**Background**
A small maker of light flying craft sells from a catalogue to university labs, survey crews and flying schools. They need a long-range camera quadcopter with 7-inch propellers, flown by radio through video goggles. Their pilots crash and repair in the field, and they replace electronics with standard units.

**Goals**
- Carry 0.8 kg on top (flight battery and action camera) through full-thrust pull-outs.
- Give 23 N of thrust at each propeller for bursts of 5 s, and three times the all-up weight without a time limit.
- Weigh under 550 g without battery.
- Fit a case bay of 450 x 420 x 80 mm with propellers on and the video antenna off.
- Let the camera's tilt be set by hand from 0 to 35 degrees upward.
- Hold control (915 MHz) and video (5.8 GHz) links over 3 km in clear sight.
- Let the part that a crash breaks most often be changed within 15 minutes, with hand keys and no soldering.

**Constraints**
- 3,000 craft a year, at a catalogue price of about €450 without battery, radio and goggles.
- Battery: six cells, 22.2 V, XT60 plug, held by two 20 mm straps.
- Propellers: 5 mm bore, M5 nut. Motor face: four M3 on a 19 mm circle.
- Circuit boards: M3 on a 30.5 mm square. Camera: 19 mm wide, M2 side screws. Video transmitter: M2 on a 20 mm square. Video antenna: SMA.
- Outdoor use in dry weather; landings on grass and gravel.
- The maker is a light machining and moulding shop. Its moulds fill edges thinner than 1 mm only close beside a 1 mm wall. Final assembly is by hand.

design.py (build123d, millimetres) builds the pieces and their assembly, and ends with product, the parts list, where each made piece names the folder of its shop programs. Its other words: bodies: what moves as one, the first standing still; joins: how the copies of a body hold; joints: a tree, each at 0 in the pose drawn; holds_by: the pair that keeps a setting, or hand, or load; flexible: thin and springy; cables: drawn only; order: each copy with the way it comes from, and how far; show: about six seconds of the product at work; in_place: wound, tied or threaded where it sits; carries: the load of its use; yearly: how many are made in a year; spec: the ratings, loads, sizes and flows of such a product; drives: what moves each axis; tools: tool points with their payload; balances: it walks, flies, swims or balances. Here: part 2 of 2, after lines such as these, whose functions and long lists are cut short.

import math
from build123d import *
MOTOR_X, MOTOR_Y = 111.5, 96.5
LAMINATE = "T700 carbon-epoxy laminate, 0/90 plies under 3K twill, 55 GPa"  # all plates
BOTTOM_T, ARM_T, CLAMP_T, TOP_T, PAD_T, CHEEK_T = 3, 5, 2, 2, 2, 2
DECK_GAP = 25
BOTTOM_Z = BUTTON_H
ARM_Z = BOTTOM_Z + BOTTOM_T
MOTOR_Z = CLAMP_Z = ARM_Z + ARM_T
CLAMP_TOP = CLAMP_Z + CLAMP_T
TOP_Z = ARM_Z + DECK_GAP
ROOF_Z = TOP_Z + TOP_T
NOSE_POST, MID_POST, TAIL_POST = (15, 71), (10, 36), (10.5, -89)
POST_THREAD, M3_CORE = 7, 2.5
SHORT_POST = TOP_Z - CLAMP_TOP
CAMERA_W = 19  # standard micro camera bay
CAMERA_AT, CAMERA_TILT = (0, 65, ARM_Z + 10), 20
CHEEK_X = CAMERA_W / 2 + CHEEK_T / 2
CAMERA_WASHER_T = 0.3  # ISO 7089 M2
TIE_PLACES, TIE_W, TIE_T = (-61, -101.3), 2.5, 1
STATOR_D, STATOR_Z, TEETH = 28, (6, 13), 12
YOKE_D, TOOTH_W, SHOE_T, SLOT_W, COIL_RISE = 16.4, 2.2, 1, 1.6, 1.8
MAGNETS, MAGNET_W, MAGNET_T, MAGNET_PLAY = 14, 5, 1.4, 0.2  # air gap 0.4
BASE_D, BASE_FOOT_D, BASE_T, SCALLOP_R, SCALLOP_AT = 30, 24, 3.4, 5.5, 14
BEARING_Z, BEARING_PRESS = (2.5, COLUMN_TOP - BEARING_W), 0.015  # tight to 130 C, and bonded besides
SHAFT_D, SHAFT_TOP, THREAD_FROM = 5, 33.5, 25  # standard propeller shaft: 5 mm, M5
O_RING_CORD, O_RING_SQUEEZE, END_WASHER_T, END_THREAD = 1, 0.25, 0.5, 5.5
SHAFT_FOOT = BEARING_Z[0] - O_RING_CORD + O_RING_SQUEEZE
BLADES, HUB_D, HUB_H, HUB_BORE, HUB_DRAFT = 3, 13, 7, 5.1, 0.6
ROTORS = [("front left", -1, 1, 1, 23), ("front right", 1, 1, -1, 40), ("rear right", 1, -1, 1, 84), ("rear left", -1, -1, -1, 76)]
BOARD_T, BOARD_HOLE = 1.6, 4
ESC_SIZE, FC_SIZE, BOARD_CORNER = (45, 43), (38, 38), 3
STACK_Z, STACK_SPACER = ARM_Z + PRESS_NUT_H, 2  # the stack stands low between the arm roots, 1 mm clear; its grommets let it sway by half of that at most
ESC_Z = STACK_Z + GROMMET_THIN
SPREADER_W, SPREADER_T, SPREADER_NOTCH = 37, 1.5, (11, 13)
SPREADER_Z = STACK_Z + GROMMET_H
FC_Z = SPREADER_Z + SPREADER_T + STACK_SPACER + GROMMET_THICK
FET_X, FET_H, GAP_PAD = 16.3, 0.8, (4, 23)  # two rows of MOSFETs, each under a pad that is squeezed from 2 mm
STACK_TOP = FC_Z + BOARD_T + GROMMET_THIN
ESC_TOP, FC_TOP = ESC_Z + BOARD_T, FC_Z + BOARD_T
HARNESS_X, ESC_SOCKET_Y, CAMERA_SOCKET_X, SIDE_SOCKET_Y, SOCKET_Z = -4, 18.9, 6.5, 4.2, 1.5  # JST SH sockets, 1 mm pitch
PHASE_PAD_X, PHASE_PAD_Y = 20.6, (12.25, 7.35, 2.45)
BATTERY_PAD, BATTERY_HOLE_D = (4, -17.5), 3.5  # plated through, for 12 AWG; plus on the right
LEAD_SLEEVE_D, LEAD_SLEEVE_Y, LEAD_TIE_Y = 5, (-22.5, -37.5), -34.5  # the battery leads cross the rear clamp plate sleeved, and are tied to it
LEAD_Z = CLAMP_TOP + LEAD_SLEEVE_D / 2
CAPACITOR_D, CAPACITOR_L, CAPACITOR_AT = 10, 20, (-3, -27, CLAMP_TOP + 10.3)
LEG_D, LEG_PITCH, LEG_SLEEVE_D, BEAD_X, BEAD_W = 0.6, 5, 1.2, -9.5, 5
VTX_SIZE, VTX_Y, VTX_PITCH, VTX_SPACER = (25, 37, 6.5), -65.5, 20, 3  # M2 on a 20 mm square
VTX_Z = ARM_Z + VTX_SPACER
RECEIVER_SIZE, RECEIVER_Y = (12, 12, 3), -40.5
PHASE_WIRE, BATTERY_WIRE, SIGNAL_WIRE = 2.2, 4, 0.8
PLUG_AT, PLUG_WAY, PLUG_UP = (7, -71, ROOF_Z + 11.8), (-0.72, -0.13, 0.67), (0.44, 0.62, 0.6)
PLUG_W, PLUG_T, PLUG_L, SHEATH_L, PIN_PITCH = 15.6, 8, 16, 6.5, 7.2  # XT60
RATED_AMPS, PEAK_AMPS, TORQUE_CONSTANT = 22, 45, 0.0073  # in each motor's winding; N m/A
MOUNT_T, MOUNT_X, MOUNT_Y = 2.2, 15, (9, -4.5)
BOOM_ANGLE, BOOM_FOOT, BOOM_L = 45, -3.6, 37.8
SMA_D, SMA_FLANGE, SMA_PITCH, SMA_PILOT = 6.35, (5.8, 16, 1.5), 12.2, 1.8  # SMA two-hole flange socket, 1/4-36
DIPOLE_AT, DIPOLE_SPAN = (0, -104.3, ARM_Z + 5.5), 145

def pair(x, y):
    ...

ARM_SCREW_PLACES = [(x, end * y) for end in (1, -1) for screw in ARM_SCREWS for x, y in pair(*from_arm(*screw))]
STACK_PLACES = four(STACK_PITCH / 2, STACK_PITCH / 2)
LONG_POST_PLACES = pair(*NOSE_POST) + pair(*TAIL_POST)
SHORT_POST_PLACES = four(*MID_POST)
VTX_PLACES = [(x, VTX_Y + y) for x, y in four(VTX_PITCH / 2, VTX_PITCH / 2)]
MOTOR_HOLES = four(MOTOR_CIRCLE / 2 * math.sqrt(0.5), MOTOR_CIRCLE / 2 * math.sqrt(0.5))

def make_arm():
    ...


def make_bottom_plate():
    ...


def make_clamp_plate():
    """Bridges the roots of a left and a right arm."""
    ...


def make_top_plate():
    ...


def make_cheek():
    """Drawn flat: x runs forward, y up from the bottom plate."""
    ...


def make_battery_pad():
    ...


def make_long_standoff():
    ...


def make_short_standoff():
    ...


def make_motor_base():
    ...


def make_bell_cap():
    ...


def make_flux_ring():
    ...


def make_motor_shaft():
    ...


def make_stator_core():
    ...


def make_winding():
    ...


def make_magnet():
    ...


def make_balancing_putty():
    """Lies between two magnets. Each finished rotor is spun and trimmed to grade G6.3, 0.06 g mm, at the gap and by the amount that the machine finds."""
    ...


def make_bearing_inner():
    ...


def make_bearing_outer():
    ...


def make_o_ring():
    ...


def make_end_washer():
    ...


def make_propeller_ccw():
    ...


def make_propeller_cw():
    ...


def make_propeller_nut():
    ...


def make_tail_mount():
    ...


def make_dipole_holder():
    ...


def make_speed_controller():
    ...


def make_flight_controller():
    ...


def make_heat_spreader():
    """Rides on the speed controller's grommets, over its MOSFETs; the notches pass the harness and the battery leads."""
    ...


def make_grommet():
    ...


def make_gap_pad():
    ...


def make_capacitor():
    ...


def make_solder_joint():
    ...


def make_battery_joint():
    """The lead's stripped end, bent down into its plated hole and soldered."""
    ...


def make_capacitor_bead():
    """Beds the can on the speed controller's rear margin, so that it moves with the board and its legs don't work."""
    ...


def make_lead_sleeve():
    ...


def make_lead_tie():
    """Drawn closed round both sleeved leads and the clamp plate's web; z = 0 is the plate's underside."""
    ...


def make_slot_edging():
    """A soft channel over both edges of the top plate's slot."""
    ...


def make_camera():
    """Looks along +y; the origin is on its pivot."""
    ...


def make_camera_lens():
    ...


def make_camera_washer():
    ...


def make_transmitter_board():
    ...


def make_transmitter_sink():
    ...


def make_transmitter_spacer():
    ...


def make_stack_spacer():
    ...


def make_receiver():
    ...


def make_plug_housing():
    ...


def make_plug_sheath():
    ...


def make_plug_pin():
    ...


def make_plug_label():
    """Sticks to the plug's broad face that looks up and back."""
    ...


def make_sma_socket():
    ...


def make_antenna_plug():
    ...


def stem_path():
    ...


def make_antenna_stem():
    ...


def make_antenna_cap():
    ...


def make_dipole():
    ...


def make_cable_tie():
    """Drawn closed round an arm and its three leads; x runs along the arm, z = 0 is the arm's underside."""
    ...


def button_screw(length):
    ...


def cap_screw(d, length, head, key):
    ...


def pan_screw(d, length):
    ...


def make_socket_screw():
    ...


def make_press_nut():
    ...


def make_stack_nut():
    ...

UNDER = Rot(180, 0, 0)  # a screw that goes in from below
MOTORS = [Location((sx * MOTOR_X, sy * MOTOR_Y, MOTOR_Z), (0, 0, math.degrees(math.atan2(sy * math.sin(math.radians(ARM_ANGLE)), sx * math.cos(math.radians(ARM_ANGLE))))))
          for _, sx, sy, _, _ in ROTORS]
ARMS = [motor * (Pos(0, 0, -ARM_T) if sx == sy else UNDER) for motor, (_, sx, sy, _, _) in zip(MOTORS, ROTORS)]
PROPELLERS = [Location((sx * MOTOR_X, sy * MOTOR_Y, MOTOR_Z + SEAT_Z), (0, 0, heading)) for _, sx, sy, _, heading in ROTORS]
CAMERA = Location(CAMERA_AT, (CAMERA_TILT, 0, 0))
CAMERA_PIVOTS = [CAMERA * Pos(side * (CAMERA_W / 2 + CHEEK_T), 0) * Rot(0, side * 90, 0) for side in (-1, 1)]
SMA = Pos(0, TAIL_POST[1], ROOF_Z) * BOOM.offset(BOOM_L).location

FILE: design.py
PLUG = Plane(PLUG_AT, Vector(PLUG_WAY).cross(Vector(PLUG_UP)).cross(Vector(PLUG_WAY)), PLUG_WAY).location
PHASE_PADS = [(sx * PHASE_PAD_X, sy * y, ESC_Z + BOARD_T) for _, sx, sy, _, _ in ROTORS for y in PHASE_PAD_Y]

if __name__ == "__main__":
    arm, clamp, cheek, long_post, short_post = make_arm(), make_clamp_plate(), make_cheek(), make_long_standoff(), make_short_standoff()
    base, core, winding, cap, flux_ring = make_motor_base(), make_stator_core(), make_winding(), make_bell_cap(), make_flux_ring()
    shaft, magnet, inner, outer, o_ring, washer = make_motor_shaft(), make_magnet(), make_bearing_inner(), make_bearing_outer(), make_o_ring(), make_end_washer()
    ccw, cw, propeller_nut, tie = make_propeller_ccw(), make_propeller_cw(), make_propeller_nut(), make_cable_tie()
    grommet, press_nut, stack_nut, spacer, pin, solder = make_grommet(), make_press_nut(), make_stack_nut(), make_transmitter_spacer(), make_plug_pin(), make_solder_joint()
    button = {length: button_screw(length) for length in (5, 8, 10, 12, 25)}
    motor_screw, camera_screw, vtx_screw, socket_screw = cap_screw(3, 8, 5.5, 2.5), cap_screw(2, 5, 3.8, 1.5), pan_screw(2, 12), make_socket_screw()
    stack_spacer, camera_washer, battery_joint, stem = make_stack_spacer(), make_camera_washer(), make_battery_joint(), stem_path()
    putty, gap_pad, lead_sleeve = make_balancing_putty(), make_gap_pad(), make_lead_sleeve()
    assembly = Compound(children=[
        Pos(0, 0, BOTTOM_Z) * make_bottom_plate(),  # Bottom plate-1
        *[Location((0, 0, CLAMP_Z), (0, 0, turn)) * clamp for turn in (0, 180)],  # Clamp plate
        Pos(0, 0, TOP_Z) * make_top_plate(),  # Top plate-1
        Pos(0, 0, ROOF_Z) * make_battery_pad(),  # Battery pad-1
        *[place * arm for place in ARMS],  # Arm
        *[Plane.YZ.offset(side * CHEEK_X - CHEEK_T / 2).location * Pos(0, ARM_Z) * cheek for side in (-1, 1)],  # Camera cheek
        *[Pos(x, y, ARM_Z) * long_post for x, y in LONG_POST_PLACES],  # Long standoff
        *[Pos(x, y, CLAMP_TOP) * short_post for x, y in SHORT_POST_PLACES],  # Short standoff
        *[Pos(x, y, CLAMP_TOP) * press_nut for x, y in ARM_SCREW_PLACES],  # Press nut
        *[Pos(x, y, ARM_Z) * press_nut for x, y in STACK_PLACES],  # Press nut
        *[Pos(x, y, BOTTOM_Z) * UNDER * button[12] for x, y in ARM_SCREW_PLACES],  # Arm screw
        *[Pos(x, y, BOTTOM_Z) * UNDER * button[25] for x, y in STACK_PLACES],  # Stack screw
        *[Pos(x, y, BOTTOM_Z) * UNDER * button[8] for x, y in LONG_POST_PLACES],  # Deck screw
        *[Pos(x, y, ROOF_Z) * button[8] for x, y in pair(*NOSE_POST) + SHORT_POST_PLACES],  # Deck screw
        *[Pos(x, y, CLAMP_Z) * UNDER * button[8] for x, y in SHORT_POST_PLACES],  # Deck screw
        *[Pos(x, y, ROOF_Z + MOUNT_T) * button[10] for x, y in pair(*TAIL_POST)],  # Tail screw
        *[motor * base for motor in MOTORS],  # Motor base
        *[motor * core for motor in MOTORS],  # Stator core
        *[motor * winding for motor in MOTORS],  # Stator winding
        *[motor * Pos(0, 0, z) * outer for motor in MOTORS for z in BEARING_Z],  # Bearing outer ring
        *[motor * Pos(0, 0, z) * inner for motor in MOTORS for z in BEARING_Z],  # Bearing inner ring
        *[motor * shaft for motor in MOTORS],  # Motor shaft
        *[motor * cap for motor in MOTORS],  # Bell cap
        *[motor * flux_ring for motor in MOTORS],  # Flux ring
        *[motor * Rot(0, 0, 360 / MAGNETS * k) * magnet for motor in MOTORS for k in range(MAGNETS)],  # Rotor magnet
        *[motor * putty for motor in MOTORS],  # Balancing putty
        *[motor * Pos(0, 0, (SHAFT_FOOT + BEARING_Z[0]) / 2) * o_ring for motor in MOTORS],  # Preload O-ring
        *[motor * Pos(0, 0, SHAFT_FOOT - END_WASHER_T) * washer for motor in MOTORS],  # Shaft washer
        *[motor * Pos(0, 0, SHAFT_FOOT - END_WASHER_T) * UNDER * button[5] for motor in MOTORS],  # Shaft screw
        *[motor * Pos(x, y, -ARM_T) * UNDER * motor_screw for motor in MOTORS for x, y in MOTOR_HOLES],  # Motor screw
        *[place * ccw for place in PROPELLERS[0::2]],  # Propeller CCW
        *[place * cw for place in PROPELLERS[1::2]],  # Propeller CW
        *[place * Pos(0, 0, HUB_H) * propeller_nut for place in PROPELLERS],  # Propeller nut
        *[motor * Pos(u, 0, -ARM_T) * tie for motor in MOTORS for u in TIE_PLACES],  # Cable tie
        Pos(0, 0, ESC_Z) * make_speed_controller(),  # Speed controller-1
        Pos(0, 0, FC_Z) * make_flight_controller(),  # Flight controller-1
        *[Pos(x, y, STACK_Z) * grommet for x, y in STACK_PLACES],  # Grommet
        *[Pos(x, y, STACK_TOP) * UNDER * grommet for x, y in STACK_PLACES],  # Grommet
        *[Pos(x, y, STACK_TOP) * stack_nut for x, y in STACK_PLACES],  # Stack nut
        Pos(0, 0, SPREADER_Z) * make_heat_spreader(),  # Heat spreader-1
        *[Pos(x, y, SPREADER_Z) * gap_pad for x, y in pair(FET_X, 0)],  # Gap pad
        *[Pos(x, y, SPREADER_Z + SPREADER_T) * stack_spacer for x, y in STACK_PLACES],  # Stack spacer
        *[Pos(at) * solder for at in PHASE_PADS],  # Solder joint
        *[Pos(x, y, ESC_TOP) * battery_joint for x, y in pair(*BATTERY_PAD)],  # Battery solder joint
        Pos(CAPACITOR_AT) * make_capacitor(),  # Capacitor-1
        Pos(BEAD_X, 0, 0) * make_capacitor_bead(),  # Capacitor bead-1
        *[Pos(x, y, LEAD_Z) * Rot(90, 0, 0) * lead_sleeve for x, y in pair(LEAD_SLEEVE_D / 2, LEAD_SLEEVE_Y[0])],  # Lead sleeve
        Pos(0, LEAD_TIE_Y, CLAMP_Z) * make_lead_tie(),  # Lead tie-1
        Pos(0, 0, TOP_Z) * make_slot_edging(),  # Slot edging-1
        PLUG * make_plug_housing(),  # Battery plug-1
        PLUG * make_plug_sheath(),  # Battery plug sheath-1
        *[PLUG * Pos(x, y) * pin for x, y in pair(PIN_PITCH / 2, 0)],  # Battery plug pin
        PLUG * make_plug_label(),  # Plug label-1
        CAMERA * make_camera(),  # Camera-1
        CAMERA * make_camera_lens(),  # Camera lens-1
        *[place * camera_washer for place in CAMERA_PIVOTS],  # Camera washer
        *[place * Pos(0, 0, CAMERA_WASHER_T) * camera_screw for place in CAMERA_PIVOTS],  # Camera screw
        Pos(0, VTX_Y, VTX_Z) * make_transmitter_board(),  # Video transmitter-1
        Pos(0, VTX_Y, VTX_Z) * make_transmitter_sink(),  # Transmitter heat sink-1
        *[Pos(x, y, ARM_Z) * spacer for x, y in VTX_PLACES],  # Transmitter spacer
        *[Pos(x, y, BOTTOM_Z) * UNDER * vtx_screw for x, y in VTX_PLACES],  # Transmitter screw
        Pos(0, RECEIVER_Y, ARM_Z) * make_receiver(),  # Receiver-1
        Pos(0, TAIL_POST[1], ARM_Z) * make_dipole_holder(),  # Dipole holder-1
        Pos(DIPOLE_AT) * make_dipole(),  # Dipole-1
        Pos(0, TAIL_POST[1], ROOF_Z) * make_tail_mount(),  # Tail mount-1
        SMA * make_sma_socket(),  # SMA socket-1
        *[SMA * Pos(0, side * SMA_PITCH / 2, SMA_FLANGE[2]) * socket_screw for side in (-1, 1)],  # Socket screw
        SMA * make_antenna_plug(),  # Antenna plug-1
        SMA * make_antenna_stem(),  # Antenna stem-1
        SMA * Plane(stem @ 1, (1, 0, 0), stem % 1).location * make_antenna_cap(),  # Antenna cap-1
    ])


# ================================================================ product
def copies(name, first, count=1):
    return [f"{name}-{k}" for k in range(first, first + count)]


def at(place, *point):
    return [round(v, 2) for v in (place * Pos(*point)).position]


def way(place, *direction):
    return [round(v, 3) for v in (place * Pos(*direction)).position - place.position]


def cable(d, finish, *points):
    """Points are (place, direction); all lie on the frame unless a third entry names another body."""
    return {"d": d, "finish": finish, "through": [[p[2] if len(p) > 2 else "frame", list(p[0]), list(p[1])] for p in points]}


def motor_leads(n):
    """Three phases: from the winding between the base's legs, along the arm under its ties, and in a loop down to their pads."""
    motor, (_, sx, sy, _, _) = MOTORS[n], ROTORS[n]
    inward, lie = way(motor, -1, 0, 0), PHASE_WIRE / 2
    leads = []
    for k, pad in enumerate(PHASE_PADS[3 * n:3 * n + 3]):
        v = sx * sy * (k - 1) * (PHASE_WIRE + 0.1)
        leads.append(cable(PHASE_WIRE, "black rubber", (at(motor, -11.5, v, STATOR_Z[0] - COIL_RISE), way(motor, -1, 0, -0.9)), (at(motor, -19.5, v, lie), inward),
                           (at(motor, TIE_PLACES[0], v, lie), inward), (at(motor, TIE_PLACES[1], v, lie), inward),
                           (at(motor, TIE_PLACES[1] - 6, v, lie + 3.3), way(motor, -1, -0.3 * sx * sy, 1.5)),
                           ((sx * (21.8 - 0.5 * k), sy * (25 - k), CLAMP_TOP + 4.9 + 2.2 * k), (0, -sy, -0.25)),
                           ((pad[0], pad[1] + sy * 0.5, pad[2] + 1.4), (0, -sy * 0.8, -1))))
    return leads


def battery_lead(side, finish, rise, lean, loop, heading):
    """Fine-stranded silicone flex, bent once and then held: from its pad through its sleeve and the tie, up through the top plate's lined slot and round into the plug."""
    return cable(BATTERY_WIRE, finish, ((side * (BATTERY_PAD[0] - 0.8), BATTERY_PAD[1], LEAD_Z - 0.7), (-0.3 * side, -1, 0.3)),
                 *(((side * LEAD_SLEEVE_D / 2, y, LEAD_Z), (0, -1, 0)) for y in LEAD_SLEEVE_Y),
                 ((*rise, TOP_Z + 1), (*lean, 1)), (loop, heading),
                 (at(PLUG, side * PIN_PITCH / 2, 0, 0), PLUG_WAY), (at(PLUG, side * PIN_PITCH / 2, 0, 3), PLUG_WAY))


def stack_wire(k, finish):
    """Up out of its plug, and in a slack loop that keeps off the flight controller."""
    x, y = HARNESS_X + k - 3.5, ESC_SOCKET_Y + 0.5
    return cable(SIGNAL_WIRE, finish, ((x, y, ESC_TOP + 3), (0, 0, 1)), ((x, y, ESC_TOP + 5), (0, 0, 1)), ((x, y + 3, ESC_TOP + 8), (0, 1, 0)), ((x, y + 6.5, ESC_TOP + 8), (0, 1, 0)),
                 ((x, y + 9.2, FC_TOP + 0.9), (0, 0, 1)), ((x, y + 6.5, FC_TOP + 3.6), (0, -1, 0)), ((x, FC_SIZE[1] / 2 - 1, FC_TOP + SOCKET_Z), (0, -1, 0)))


def camera_wire(k, finish):
    x = CAMERA_SOCKET_X + k - 1
    return cable(SIGNAL_WIRE, finish, ((x, FC_SIZE[1] / 2 - 1, FC_TOP + SOCKET_Z), (0, 1, 0)), ((k - 1, 38, FC_TOP - 1), (-0.1, 1, -0.4)),
                 ((k - 1, 50, ARM_Z + 7), (0, 1, 0)), (at(CAMERA, k - 1, -4.2, 2), way(CAMERA, 0, 1, 0), "camera"))


def transmitter_wire(k, finish):
    y, x = k - 1.5 - SIDE_SOCKET_Y, k - 1.5
    return cable(SIGNAL_WIRE, finish, ((FC_SIZE[0] / 2 - 1, y, FC_TOP + SOCKET_Z), (1, 0, 0)), ((22 + k, -12, FC_TOP + SOCKET_Z + 0.8), (0, -1, 0.1)),
                 ((14.5 + k, -34, FC_TOP + 2.5), (-0.3, -1, -0.2)), ((8, -46 - k, VTX_Z + 11), (-1, -0.6, -0.3)), ((x, VTX_Y + VTX_SIZE[1] / 2 - 2.5, VTX_Z + 5.5), (0, 0, -1)))


def receiver_wire(k, finish):
    y = k - 1.5 + SIDE_SOCKET_Y
    return cable(SIGNAL_WIRE, finish, ((FC_SIZE[0] / 2 - 1, y, FC_TOP + SOCKET_Z), (1, 0, 0)), ((22.5 + k, -4, FC_TOP + SOCKET_Z + 2.4), (0, -1, 0.1)),
                 ((19.5 + k, -34, FC_TOP + 3.5), (-0.2, -1, -0.3)), ((18 + k / 2, -47 - k / 2, CLAMP_Z + 2), (-0.3, -0.4, -1)), ((13, -43 - k, ARM_Z + 1.2), (-1, 0.2, 0)),
                 ((RECEIVER_SIZE[0] / 2, RECEIVER_Y - 1.5 - k, ARM_Z + 1.2), (-1, 0, 0)))


def motor_steps(n):
    k, up, down = n + 1, [0, 0, 1], [0, 0, -1]
    return [{"group": f"stator {k}", "steps": [
                {"put": [f"Motor base-{k}"]},
                {"put": [f"Bearing outer ring-{2 * k - 1}", f"Bearing inner ring-{2 * k - 1}"], "from": down, "travel": 12},
                {"put": [f"Bearing outer ring-{2 * k}", f"Bearing inner ring-{2 * k}"], "from": up, "travel": 10},
                {"put": [f"Stator core-{k}", f"Stator winding-{k}"], "from": up, "travel": 15}]},
            {"group": f"rotor {k}", "steps": [
                {"put": [f"Bell cap-{k}"]},
                {"put": [f"Motor shaft-{k}"], "from": down, "travel": 30},
                {"put": [f"Flux ring-{k}"], "from": down, "travel": 16},
                {"put": copies("Rotor magnet", MAGNETS * n + 1, MAGNETS), "from": down, "travel": 15},
                {"put": [f"Balancing putty-{k}"], "from": down, "travel": 15}]},  # on the balancing machine, once the glue has cured
            {"group": f"motor {k}", "steps": [
                {"put": [f"@stator {k}"]},
                {"put": [f"@rotor {k}"], "from": up, "travel": 20},
                {"put": [f"Preload O-ring-{k}"], "from": down, "travel": 6},
                {"put": [f"Shaft washer-{k}"], "from": down, "travel": 6},
                {"put": [f"Shaft screw-{k}"], "from": down, "travel": 10}]},
            {"put": [f"@motor {k}"], "from": up, "travel": 15},
            {"put": copies("Motor screw", 4 * n + 1, 4), "from": down, "travel": 12}]


def thread(male, d, pitch, start, end):
    return {"male": male, "d": d, "pitch": pitch, "from": list(start), "to": list(end)}


def post(folder, length):
    return {"folder": folder, "material": "aluminium 6061-T6", "finish": "#b4b4b0 anodised",
            "threads": [thread(False, 3, 0.5, (0, 0, 0), (0, 0, POST_THREAD)), thread(False, 3, 0.5, (0, 0, length), (0, 0, length - POST_THREAD))]}


PROPELLER_COPIES = ["Propeller CCW-1", "Propeller CW-1", "Propeller CCW-2", "Propeller CW-2"]
# The plates are ordered and released in LAMINATE only: in it an arm bends 1.6 mm under full thrust and rings at 76 Hz.
CARBON = {"material": "phenolic laminate", "order_as": LAMINATE, "finish": "#2b2b2d plastic"}
BRONZE = "#403830 anodised"
STATOR = "wound stator 2807, 12 teeth, 1300 KV, 25.2 V 45 A, for a brushless outrunner motor"
XT60 = "XT60 battery plug with sheath, 60 A, 180 A for 5 s"
FPV_CAMERA = "micro FPV camera 19 mm, 2.1 mm lens, 5 V 0.6 W"
TRANSMITTER = "5.8 GHz video transmitter with heat sink, 9 V 4 W"
ANTENNA = "5.8 GHz circularly polarised antenna, SMA plug, 150 mm"
FROM_ABOVE, FROM_BELOW = {"from": [0, 0, 1]}, {"from": [0, 0, -1]}
OUT_OF_BOOM = {"from": way(SMA, 0, 0, 1)}
WIRE_COLOURS = [f"{colour} plastic" for colour in ("red", "black", "yellow", "white", "green", "blue", "orange", "grey")]

product = {
    "name": "7-inch FPV quadcopter",
    "yearly": 3000,
    "pieces": {
        "Arm": {"folder": "arm", **CARBON},
        "Bottom plate": {"folder": "bottom_plate", **CARBON},
        "Clamp plate": {"folder": "clamp_plate", **CARBON},
        "Top plate": {"folder": "top_plate", **CARBON},
        "Camera cheek": {"folder": "camera_cheek", **CARBON},
        "Battery pad": {"folder": "battery_pad", "material": "rubber EPDM", "finish": "#37373a rubber"},
        "Long standoff": post("long_standoff", DECK_GAP),
        "Short standoff": post("short_standoff", SHORT_POST),
        "Motor base": {"folder": "motor_base", "material": "aluminium 7075-T6", "finish": BRONZE,
                       "threads": [thread(False, 3, 0.5, (x, y, 0), (x, y, BASE_T)) for x, y in MOTOR_HOLES]},
        "Bell cap": {"folder": "bell_cap", "material": "aluminium 7075-T6", "finish": BRONZE},
        "Flux ring": {"folder": "flux_ring", "material": "mild steel S235", "finish": "#403830 paint"},
        "Motor shaft": {"folder": "motor_shaft", "material": "stainless steel 420", "finish": "stainless steel",
                        "threads": [thread(True, 5, 0.8, (0, 0, SHAFT_TOP), (0, 0, THREAD_FROM)), thread(False, 3, 0.5, (0, 0, SHAFT_FOOT), (0, 0, SHAFT_FOOT + END_THREAD))]},
        "Propeller CCW": {"folder": "propeller_ccw", "material": "PC", "finish": "#85868a plastic"},
        "Propeller CW": {"folder": "propeller_cw", "material": "PC", "finish": "#85868a plastic"},
        "Tail mount": {"folder": "tail_mount", "material": "TPU", "finish": "#232325 plastic"},
        "Dipole holder": {"folder": "dipole_holder", "material": "TPU", "finish": "#232325 plastic"},
        "Speed controller": {"folder": "speed_controller", "material": "FR4", "finish": "black plastic"},
        "Flight controller": {"folder": "flight_controller", "material": "FR4", "finish": "black plastic"},
        "Heat spreader": {"folder": "heat_spreader", "material": "aluminium 5052-H32", "finish": "#1c1c1e anodised"},
        "Stator core": {"bought": STATOR, "material": "electrical steel", "finish": "#39443c paint", "grams": 13.5},
        "Stator winding": {"bought": STATOR, "material": "copper", "finish": "copper", "grams": 8},
        "Rotor magnet": {"bought": "arc magnet N52H 7 x 5 x 1.4", "material": "neodymium", "finish": "nickel", "grams": 0.36},
        "Balancing putty": {"bought": "two-part epoxy balancing putty, one dab", "material": "epoxy", "finish": "#3f6fa8 plastic", "grams": 0.01},
        "Bearing outer ring": {"bought": "BEARING 685"},
        "Bearing inner ring": {"bought": "BEARING 685"},
        "Preload O-ring": {"bought": "ORING 5x1"},
        "Shaft washer": {"bought": "ISO7089 M3"},
        "Shaft screw": {"bought": "ISO7380 M3x5"},
        "Propeller nut": {"bought": "flanged nylon-insert lock nut M5", "material": "steel", "finish": "zinc steel", "grams": 1.8, "threads": [thread(False, 5, 0.8, (0, 0, 0), (0, 0, 6.4))]},
        "Motor screw": {"bought": "ISO4762 M3x8", "finish": "blackened steel"},
        "Arm screw": {"bought": "ISO7380 M3x12", "finish": "blackened steel"},
        "Stack screw": {"bought": "ISO7380 M3x25", "finish": "blackened steel"},
        "Deck screw": {"bought": "ISO7380 M3x8", "finish": "blackened steel"},
        "Tail screw": {"bought": "ISO7380 M3x10", "finish": "blackened steel"},
        "Camera screw": {"bought": "ISO4762 M2x5", "finish": "zinc steel"},
        "Camera washer": {"bought": "ISO7089 M2"},
        "Transmitter screw": {"bought": "ISO7045 M2x12", "finish": "blackened steel"},
        "Socket screw": {"bought": "TAPPING 2.2x6.5"},
        "Press nut": {"bought": "CLINCH M3", "finish": "blackened steel"},  # of the broaching kind, whose knurled shank cuts into laminate
        "Stack nut": {"bought": "ISO10511 M3", "finish": "blackened steel"},
        "Grommet": {"bought": "M3 stack damping grommet, 6.6 tall, for a 4 mm hole", "material": "silicone", "finish": "black rubber", "grams": 0.13},
        "Stack spacer": {"bought": "round spacer M3 x 2, bore 3.2, outside 6, nylon", "material": "nylon", "finish": "black plastic", "grams": 0.05},
        "Gap pad": {"bought": "self-adhesive thermal gap pad 4 x 23 x 2, 6 W/mK", "material": "silicone", "finish": "#6a6d72 rubber", "grams": 0.55},
        "Transmitter spacer": {"bought": "round spacer M2 x 3, bore 2.2, outside 4, nylon", "material": "nylon", "finish": "black plastic", "grams": 0.03},
        "Cable tie": {"bought": "releasable cable tie 2.5 x 100 with thumb tab, nylon, 80 N", "material": "pa66", "finish": "black plastic", "grams": 0.15, "flexible": True},
        "Lead tie": {"bought": "cable tie 2.5 x 100, nylon, 80 N", "material": "pa66", "finish": "black plastic", "grams": 0.15, "flexible": True},
        "Lead sleeve": {"bought": "adhesive-lined heat-shrink sleeve 6/2, 15 long", "material": "polyolefin", "finish": "black plastic", "grams": 0.1},
        "Slot edging": {"bought": "silicone edge protector for 2 mm sheet, 61 long", "material": "silicone", "finish": "#2b2b2d rubber", "grams": 0.3},
        "Solder joint": {"bought": "solder SAC305, a fillet on a lead's terminal pad", "material": "tin", "finish": "tin", "grams": 0.07},
        "Battery solder joint": {"bought": "solder SAC305, a battery lead's terminal in its plated hole", "material": "tin", "finish": "tin", "grams": 0.6},
        "Capacitor bead": {"bought": "neutral-cure silicone potting resin, one bead", "material": "silicone resin", "finish": "black rubber", "grams": 0.17},
        "Capacitor": {"bought": "low-ESR electrolytic capacitor 680 uF 35 V, 10 x 20, legs in PTFE sleeves", "material": "aluminium", "finish": "#3d2018 plastic", "grams": 2.5},
        "Battery plug": {"bought": XT60, "material": "nylon", "finish": "#f0b428 plastic", "grams": 1.2},
        "Battery plug sheath": {"bought": XT60, "material": "nylon", "finish": "#4a4b4e plastic", "grams": 0.6},
        "Battery plug pin": {"bought": XT60, "material": "brass", "finish": "gold", "grams": 1.2},
        "Plug label": {"bought": "self-adhesive polyester label 15 x 11.5, for 150 C, printed: KEEP BATTERY OFF LEADS. PLUG AND LEADS HOT: LET COOL", "material": "polyester", "finish": "white plastic", "grams": 0.05},
        "Camera": {"bought": FPV_CAMERA, "material": "ABS", "finish": "black plastic", "grams": 7,
                   "threads": [thread(False, 2, 0.4, (side * CAMERA_W / 2, 0, 0), (side * (CAMERA_W / 2 - 4), 0, 0)) for side in (-1, 1)]},
        "Camera lens": {"bought": FPV_CAMERA, "material": "glass", "finish": "#1d3a40 plastic", "grams": 0.2},
        "Video transmitter": {"bought": TRANSMITTER, "material": "FR4", "finish": "#23301f plastic", "grams": 9},
        "Transmitter heat sink": {"bought": TRANSMITTER, "material": "aluminium", "finish": "#9c3440 paint", "grams": 10,
                                  "threads": [thread(False, 2, 0.4, (x, y - VTX_Y, 2.5), (x, y - VTX_Y, VTX_SIZE[2])) for x, y in VTX_PLACES]},
        "Receiver": {"bought": "915 MHz radio receiver in its sleeve, 5 V 0.5 W", "material": "FR4", "finish": "black plastic", "grams": 1},
        "Dipole": {"bought": "915 MHz T dipole antenna", "material": "TPU on wire", "finish": "#303032 plastic", "grams": 3.5},
        "SMA socket": {"bought": "SMA two-hole flange socket with MMCX pigtail", "material": "brass", "finish": "gold", "grams": 3.2,
                       "threads": [thread(True, SMA_D, 0.706, (0, 0, 7.5), (0, 0, 2.5))]},
        "Antenna plug": {"bought": ANTENNA, "material": "brass", "finish": "gold", "grams": 1.2, "threads": [thread(False, SMA_D, 0.706, (0, 0, 3.6), (0, 0, 7.5))]},
        "Antenna stem": {"bought": ANTENNA, "material": "semi-rigid coaxial cable", "finish": "#262628 plastic", "grams": 6},
        "Antenna cap": {"bought": ANTENNA, "material": "PC", "finish": "#b03238 plastic", "grams": 3},
    },
    "bodies": {
        "frame": ["Bottom plate-1"],
        **{f"{name} rotor": [f"{piece}-{n + 1}" for piece in ("Motor shaft", "Bell cap", "Flux ring", "Balancing putty", "Preload O-ring", "Shaft washer", "Shaft screw", "Propeller nut")]
           + copies("Bearing inner ring", 2 * n + 1, 2) + copies("Rotor magnet", MAGNETS * n + 1, MAGNETS) + [PROPELLER_COPIES[n]] for n, (name, *_) in enumerate(ROTORS)},
        "camera": ["Camera-1", "Camera lens-1", *copies("Camera screw", 1, 2), *copies("Camera washer", 1, 2)],
    },
    "joins": [
        *[[f"Press nut-{k + 1}", f"Clamp plate-{k // 4 + 1}", "press"] for k in range(8)],
        *[[nut, "Bottom plate-1", "press"] for nut in copies("Press nut", 9, 4)],
        *[[f"Bearing outer ring-{k + 1}", f"Motor base-{k // 2 + 1}", "press"] for k in range(8)],  # wet with anaerobic retaining compound for 175 C
        *[[f"Stator core-{k}", f"Motor base-{k}", "glue"] for k in (1, 2, 3, 4)],
        *[[f"Motor shaft-{k}", f"Bell cap-{k}", "press"] for k in (1, 2, 3, 4)],
        *[[f"Flux ring-{k}", f"Bell cap-{k}", "glue"] for k in (1, 2, 3, 4)],
        *[[f"Rotor magnet-{k + 1}", f"Flux ring-{k // MAGNETS + 1}", "glue"] for k in range(4 * MAGNETS)],
        *[[f"Balancing putty-{k}", f"Flux ring-{k}", "glue"] for k in (1, 2, 3, 4)],
        *[[f"Cable tie-{k + 1}", f"Arm-{k // 2 + 1}", "tie"] for k in range(8)],
        *[["Lead tie-1", piece, "tie"] for piece in ("Clamp plate-2", "Lead sleeve-1", "Lead sleeve-2")],
        ["Slot edging-1", "Top plate-1", "snap"],
        *[[pad, "Heat spreader-1", "glue"] for pad in copies("Gap pad", 1, 2)],  # self-adhesive
        *[[joint, "Speed controller-1", "solder"] for joint in copies("Solder joint", 1, 12) + copies("Battery solder joint", 1, 2)],
        ["Capacitor-1", "Speed controller-1", "solder"],
        *[["Capacitor bead-1", piece, "glue"] for piece in ("Capacitor-1", "Speed controller-1")],
        ["Battery pad-1", "Top plate-1", "glue"],  # self-adhesive
        ["Plug label-1", "Battery plug-1", "glue"],  # self-adhesive
        ["Receiver-1", "Bottom plate-1", "glue"],  # on double-sided tape
        ["Dipole-1", "Dipole holder-1", "snap"],
        ["Camera lens-1", "Camera-1", "glue"],  # comes cemented in its barrel
        # Medium-strength thread locker; the frame's and the transmitter's screws take a drop of it too
        *[[f"Shaft screw-{k}", f"Motor shaft-{k}", "glue"] for k in (1, 2, 3, 4)],
        *[[f"Motor screw-{k + 1}", f"Motor base-{k // 4 + 1}", "glue"] for k in range(16)],
        *[[f"Camera screw-{k}", "Camera-1", "glue"] for k in (1, 2)],
    ],
    "joints": [
        *[{"name": name, "type": "hinge", "on": "frame", "moves": f"{name} rotor", "at": [sx * MOTOR_X, sy * MOTOR_Y, MOTOR_Z], "axis": [0, 0, hand]} for name, sx, sy, hand, _ in ROTORS],
        {"name": "camera tilt", "type": "hinge", "on": "frame", "moves": "camera", "at": list(CAMERA_AT), "axis": [1, 0, 0], "range": [-CAMERA_TILT, 40 - CAMERA_TILT],
         "holds_by": ["Camera-1", "Camera cheek-1"]},
    ],
    # The rated current for good (55 A from the battery for all four), the peak for 5 s; 20,000 rpm under the propeller's load
    "drives": [{"joint": name, "by": [f"Stator core-{n + 1}", f"Flux ring-{n + 1}"], "rated": round(TORQUE_CONSTANT * RATED_AMPS, 2), "peak": round(TORQUE_CONSTANT * PEAK_AMPS, 2),
                "speed": 120000, "brake": False} for n, (name, *_) in enumerate(ROTORS)],
    # The flight battery rides here. Its two 20 mm hook-and-loop straps go on and off with it: round the deck, between the short standoffs, where 2.5 mm are free beneath.
    "tools": [{"on": "Battery pad-1", "at": [0, 0, ROOF_Z + PAD_T], "payload_kg": 0.8}],
    "balances": True,
    "carries": [{"on": ["Battery pad-1"], "newtons": 55}],  # the battery in a pull-out at full thrust, 7 g

    # Rails: battery 22.2 V (25.2 V full), 60 A for good and 180 A for 5 s, through the XT60 plug and two 12 AWG leads to the speed controller's pads;
    #   10 V 0.1 A (gate drivers) and 3.3 V 0.1 A (commutation) on the speed controller; 9 V 1 A, 5 V 1 A and 3.3 V 0.3 A on the flight controller.
    #   USB and the 5 V rail feed the flight controller's 3.3 V regulator through a diode each, so neither feeds the other.
    # There is no fuse, which would stop all four motors in flight. The flight controller reads the battery's current (10 mV/A, to 330 A), and takes the throttle back
    #   to 60 A after 5 s above it, and bars a second burst until plug and leads have cooled; each commutation processor cuts its motor's power on a stall, or at 100 C.
    # In those 5 s at 180 A the speed controller loses 45 W and warms by 15 K with its spreader; plug and leads warm by 75 K.
    # A 26 V suppressor and the capacitor bridge the battery pads; each half bridge has its own ceramics and gate resistors.
    # Each motor: three half bridges of the speed controller, three 18 AWG leads. It has no brake or encoder: its back-EMF is sensed on these leads.
    # Stack harness: battery, ground, current signal, telemetry and four throttle signals. Gyro and barometer sit on the flight controller.
    # Camera: 5 V, ground, video. Transmitter: 9 V, ground, video, control; coaxial pigtail to the SMA socket.
    # Receiver: 5 V, ground, two serial lines, in a five-way plug that is too wide for the transmitter's four-way socket; coaxial lead to the dipole.
    # The radio's arming switch and its failsafe stop the motors; the plug isolates. A suppressor array guards the USB socket's lines.
    "cables": [
        *[lead for n in range(4) for lead in motor_leads(n)],
        battery_lead(1, "#d8402e rubber", (1, -48.5), (0.4, -0.2), (12, -59, ROOF_Z + 6), (0.4, -1, 0.2)),
        battery_lead(-1, "black rubber", (-2.2, -52), (0.6, -0.5), (9.5, -68.5, ROOF_Z + 5), (-0.2, -1, 0.4)),
        *[stack_wire(k, finish) for k, finish in enumerate(WIRE_COLOURS)],
        *[camera_wire(k, finish) for k, finish in enumerate(WIRE_COLOURS[:3])],
        *[transmitter_wire(k, finish) for k, finish in enumerate(WIRE_COLOURS[:4])],
        *[receiver_wire(k, finish) for k, finish in enumerate(WIRE_COLOURS[:4])],
        cable(1.8, "#8a7a55 plastic", (at(SMA, 0, 0, -8), way(SMA, 0, 0, -1)), (at(SMA, 0, 0, 5 - BOOM_L), way(SMA, 0, 0, -1)), ((0, -92.3, TOP_Z - 3), (0, 0, -1)),
              ((0, -91, VTX_Z + 7), (0, 0.4, -1)), ((0, VTX_Y - VTX_SIZE[1] / 2, VTX_Z + 1.5), (0, 1, 0))),  # the pigtail
        cable(1.1, "black plastic", ((0, RECEIVER_Y - RECEIVER_SIZE[1] / 2, ARM_Z + 1.5), (0, -1, 0)), ((0, -82, ARM_Z + 1.5), (0, -1, 0)),
              ((0, -91, ARM_Z + 4.5), (0, -1, 0.3)), ((0, DIPOLE_AT[1] + 9, DIPOLE_AT[2]), (0, -1, 0))),  # the dipole's lead
    ],
    "order": [
        # The bottom plate lies in a nest with a rest under each motor pad. Sprung bits hold the screws up through it, as pilots for what is laid on, and then drive them.
        {"put": ["Bottom plate-1"]},
        {"put": copies("Press nut", 9, 4), **FROM_ABOVE, "travel": 5},
        {"put": ["Receiver-1"], **FROM_ABOVE, "travel": 10},
        {"put": copies("Arm screw", 1, 8), **FROM_BELOW, "travel": 15},
        *[{"put": [name], **FROM_ABOVE, "travel": 12} for name in copies("Arm", 1, 4)],
        *[{"group": f"clamp {k}", "steps": [{"put": [f"Clamp plate-{k}"]}, {"put": copies("Press nut", 4 * k - 3, 4), **FROM_ABOVE, "travel": 5},
                                            {"put": copies("Deck screw", 2 * k + 9, 2), **FROM_BELOW, "travel": 10},
                                            {"put": copies("Short standoff", 2 * k - 1, 2), **FROM_ABOVE, "travel": 8}]} for k in (1, 2)],
        *[{"put": [f"@clamp {k}"], **FROM_ABOVE, "travel": 10} for k in (1, 2)],
        {"put": copies("Stack screw", 1, 4), **FROM_BELOW, "travel": 30},
        *[step for n in range(4) for step in motor_steps(n)],
        *[{"put": [name], **FROM_ABOVE, "travel": 20} for name in copies("Lead sleeve", 1, 2)],  # shrunk onto the battery leads beforehand
        {"put": ["Lead tie-1"], "in_place": "tied"},
        {"group": "speed controller", "steps": [{"put": ["Speed controller-1"]}, {"put": copies("Grommet", 1, 4), **FROM_ABOVE, "travel": 8},
                                                {"put": ["Capacitor-1"], **FROM_ABOVE, "travel": 8}, {"put": ["Capacitor bead-1"], "in_place": "poured"}]},
        {"put": ["@speed controller"], **FROM_ABOVE, "travel": 20},
        {"put": copies("Solder joint", 1, 12) + copies("Battery solder joint", 1, 2), **FROM_ABOVE, "travel": 5},  # melted onto the leads with an iron
        {"put": copies("Cable tie", 1, 8), "in_place": "tied"},
        {"group": "spreader", "steps": [{"put": ["Heat spreader-1"]}, {"put": copies("Gap pad", 1, 2), **FROM_BELOW, "travel": 5}]},
        {"put": ["@spreader"], **FROM_ABOVE, "travel": 20},
        {"put": copies("Stack spacer", 1, 4), **FROM_ABOVE, "travel": 16},
        {"group": "flight controller", "steps": [{"put": ["Flight controller-1"]}, {"put": copies("Grommet", 5, 4), **FROM_ABOVE, "travel": 8}]},
        {"put": ["@flight controller"], **FROM_ABOVE, "travel": 15},
        {"put": copies("Stack nut", 1, 4), **FROM_ABOVE, "travel": 6},
        {"put": copies("Transmitter screw", 1, 4), **FROM_BELOW, "travel": 15},
        {"put": copies("Transmitter spacer", 1, 4), **FROM_ABOVE, "travel": 12},
        {"put": ["Video transmitter-1", "Transmitter heat sink-1"], **FROM_ABOVE, "travel": 25},
        {"put": copies("Camera cheek", 1, 2), **FROM_ABOVE, "travel": 10},
        {"put": ["Camera-1", "Camera lens-1"], **FROM_ABOVE, "travel": 30},
        *[{"put": [f"{piece}-{k}"], "from": [side, 0, 0], "travel": 8} for k, side in ((1, -1), (2, 1)) for piece in ("Camera washer", "Camera screw")],
        {"put": copies("Deck screw", 1, 4), **FROM_BELOW, "travel": 10},
        {"put": copies("Long standoff", 1, 4), **FROM_ABOVE, "travel": 28},
        {"put": ["Dipole holder-1"], **FROM_ABOVE, "travel": 28},
        {"put": ["Dipole-1"], **FROM_BELOW, "travel": 15},
        {"group": "top deck", "steps": [{"put": ["Top plate-1"]}, {"put": ["Slot edging-1"], **FROM_ABOVE, "travel": 5}]},
        {"put": ["@top deck"], **FROM_ABOVE, "travel": 10},
        {"put": copies("Deck screw", 5, 6), **FROM_ABOVE, "travel": 10},
        {"put": ["Battery pad-1"], **FROM_ABOVE, "travel": 5},
        {"put": ["Tail mount-1"], **FROM_ABOVE, "travel": 10},
        {"put": copies("Tail screw", 1, 2), **FROM_ABOVE, "travel": 12},
        {"put": ["SMA socket-1"], **OUT_OF_BOOM, "travel": 12},
        {"put": copies("Socket screw", 1, 2), **OUT_OF_BOOM, "travel": 10},
        {"put": ["Antenna plug-1", "Antenna stem-1", "Antenna cap-1"], **OUT_OF_BOOM, "travel": 10},
        # The plug hangs on its leads from the time that they are soldered, and is passed up through the top plate's slot as that goes on
        {"put": ["Battery plug-1", "Battery plug sheath-1", "Battery plug pin-1", "Battery plug pin-2"], **FROM_ABOVE, "travel": 20},
        {"put": ["Plug label-1"], "from": way(PLUG, 0, -1, 0), "travel": 5},
        {"put": PROPELLER_COPIES, **FROM_ABOVE, "travel": 18},
        {"put": copies("Propeller nut", 1, 4), **FROM_ABOVE, "travel": 10},
    ],
    "show": [
        {"move": {"camera tilt": 15}, "seconds": 0.8},
        {"move": {name: 360 for name, *_ in ROTORS}, "seconds": 1.4},
        {"move": {name: 3240 for name, *_ in ROTORS}, "seconds": 3, "steady": True},
        {"move": {"camera tilt": -10, **{name: 3600 for name, *_ in ROTORS}}, "seconds": 1},
    ],
    "spec": {"grams": 470, "volts": 22.2,
             "loads": [{"on": f"Motor base-{k}", "newtons": 23, "way": [0, 0, 1]} for k in (1, 2, 3, 4)]},  # each propeller's full thrust
}
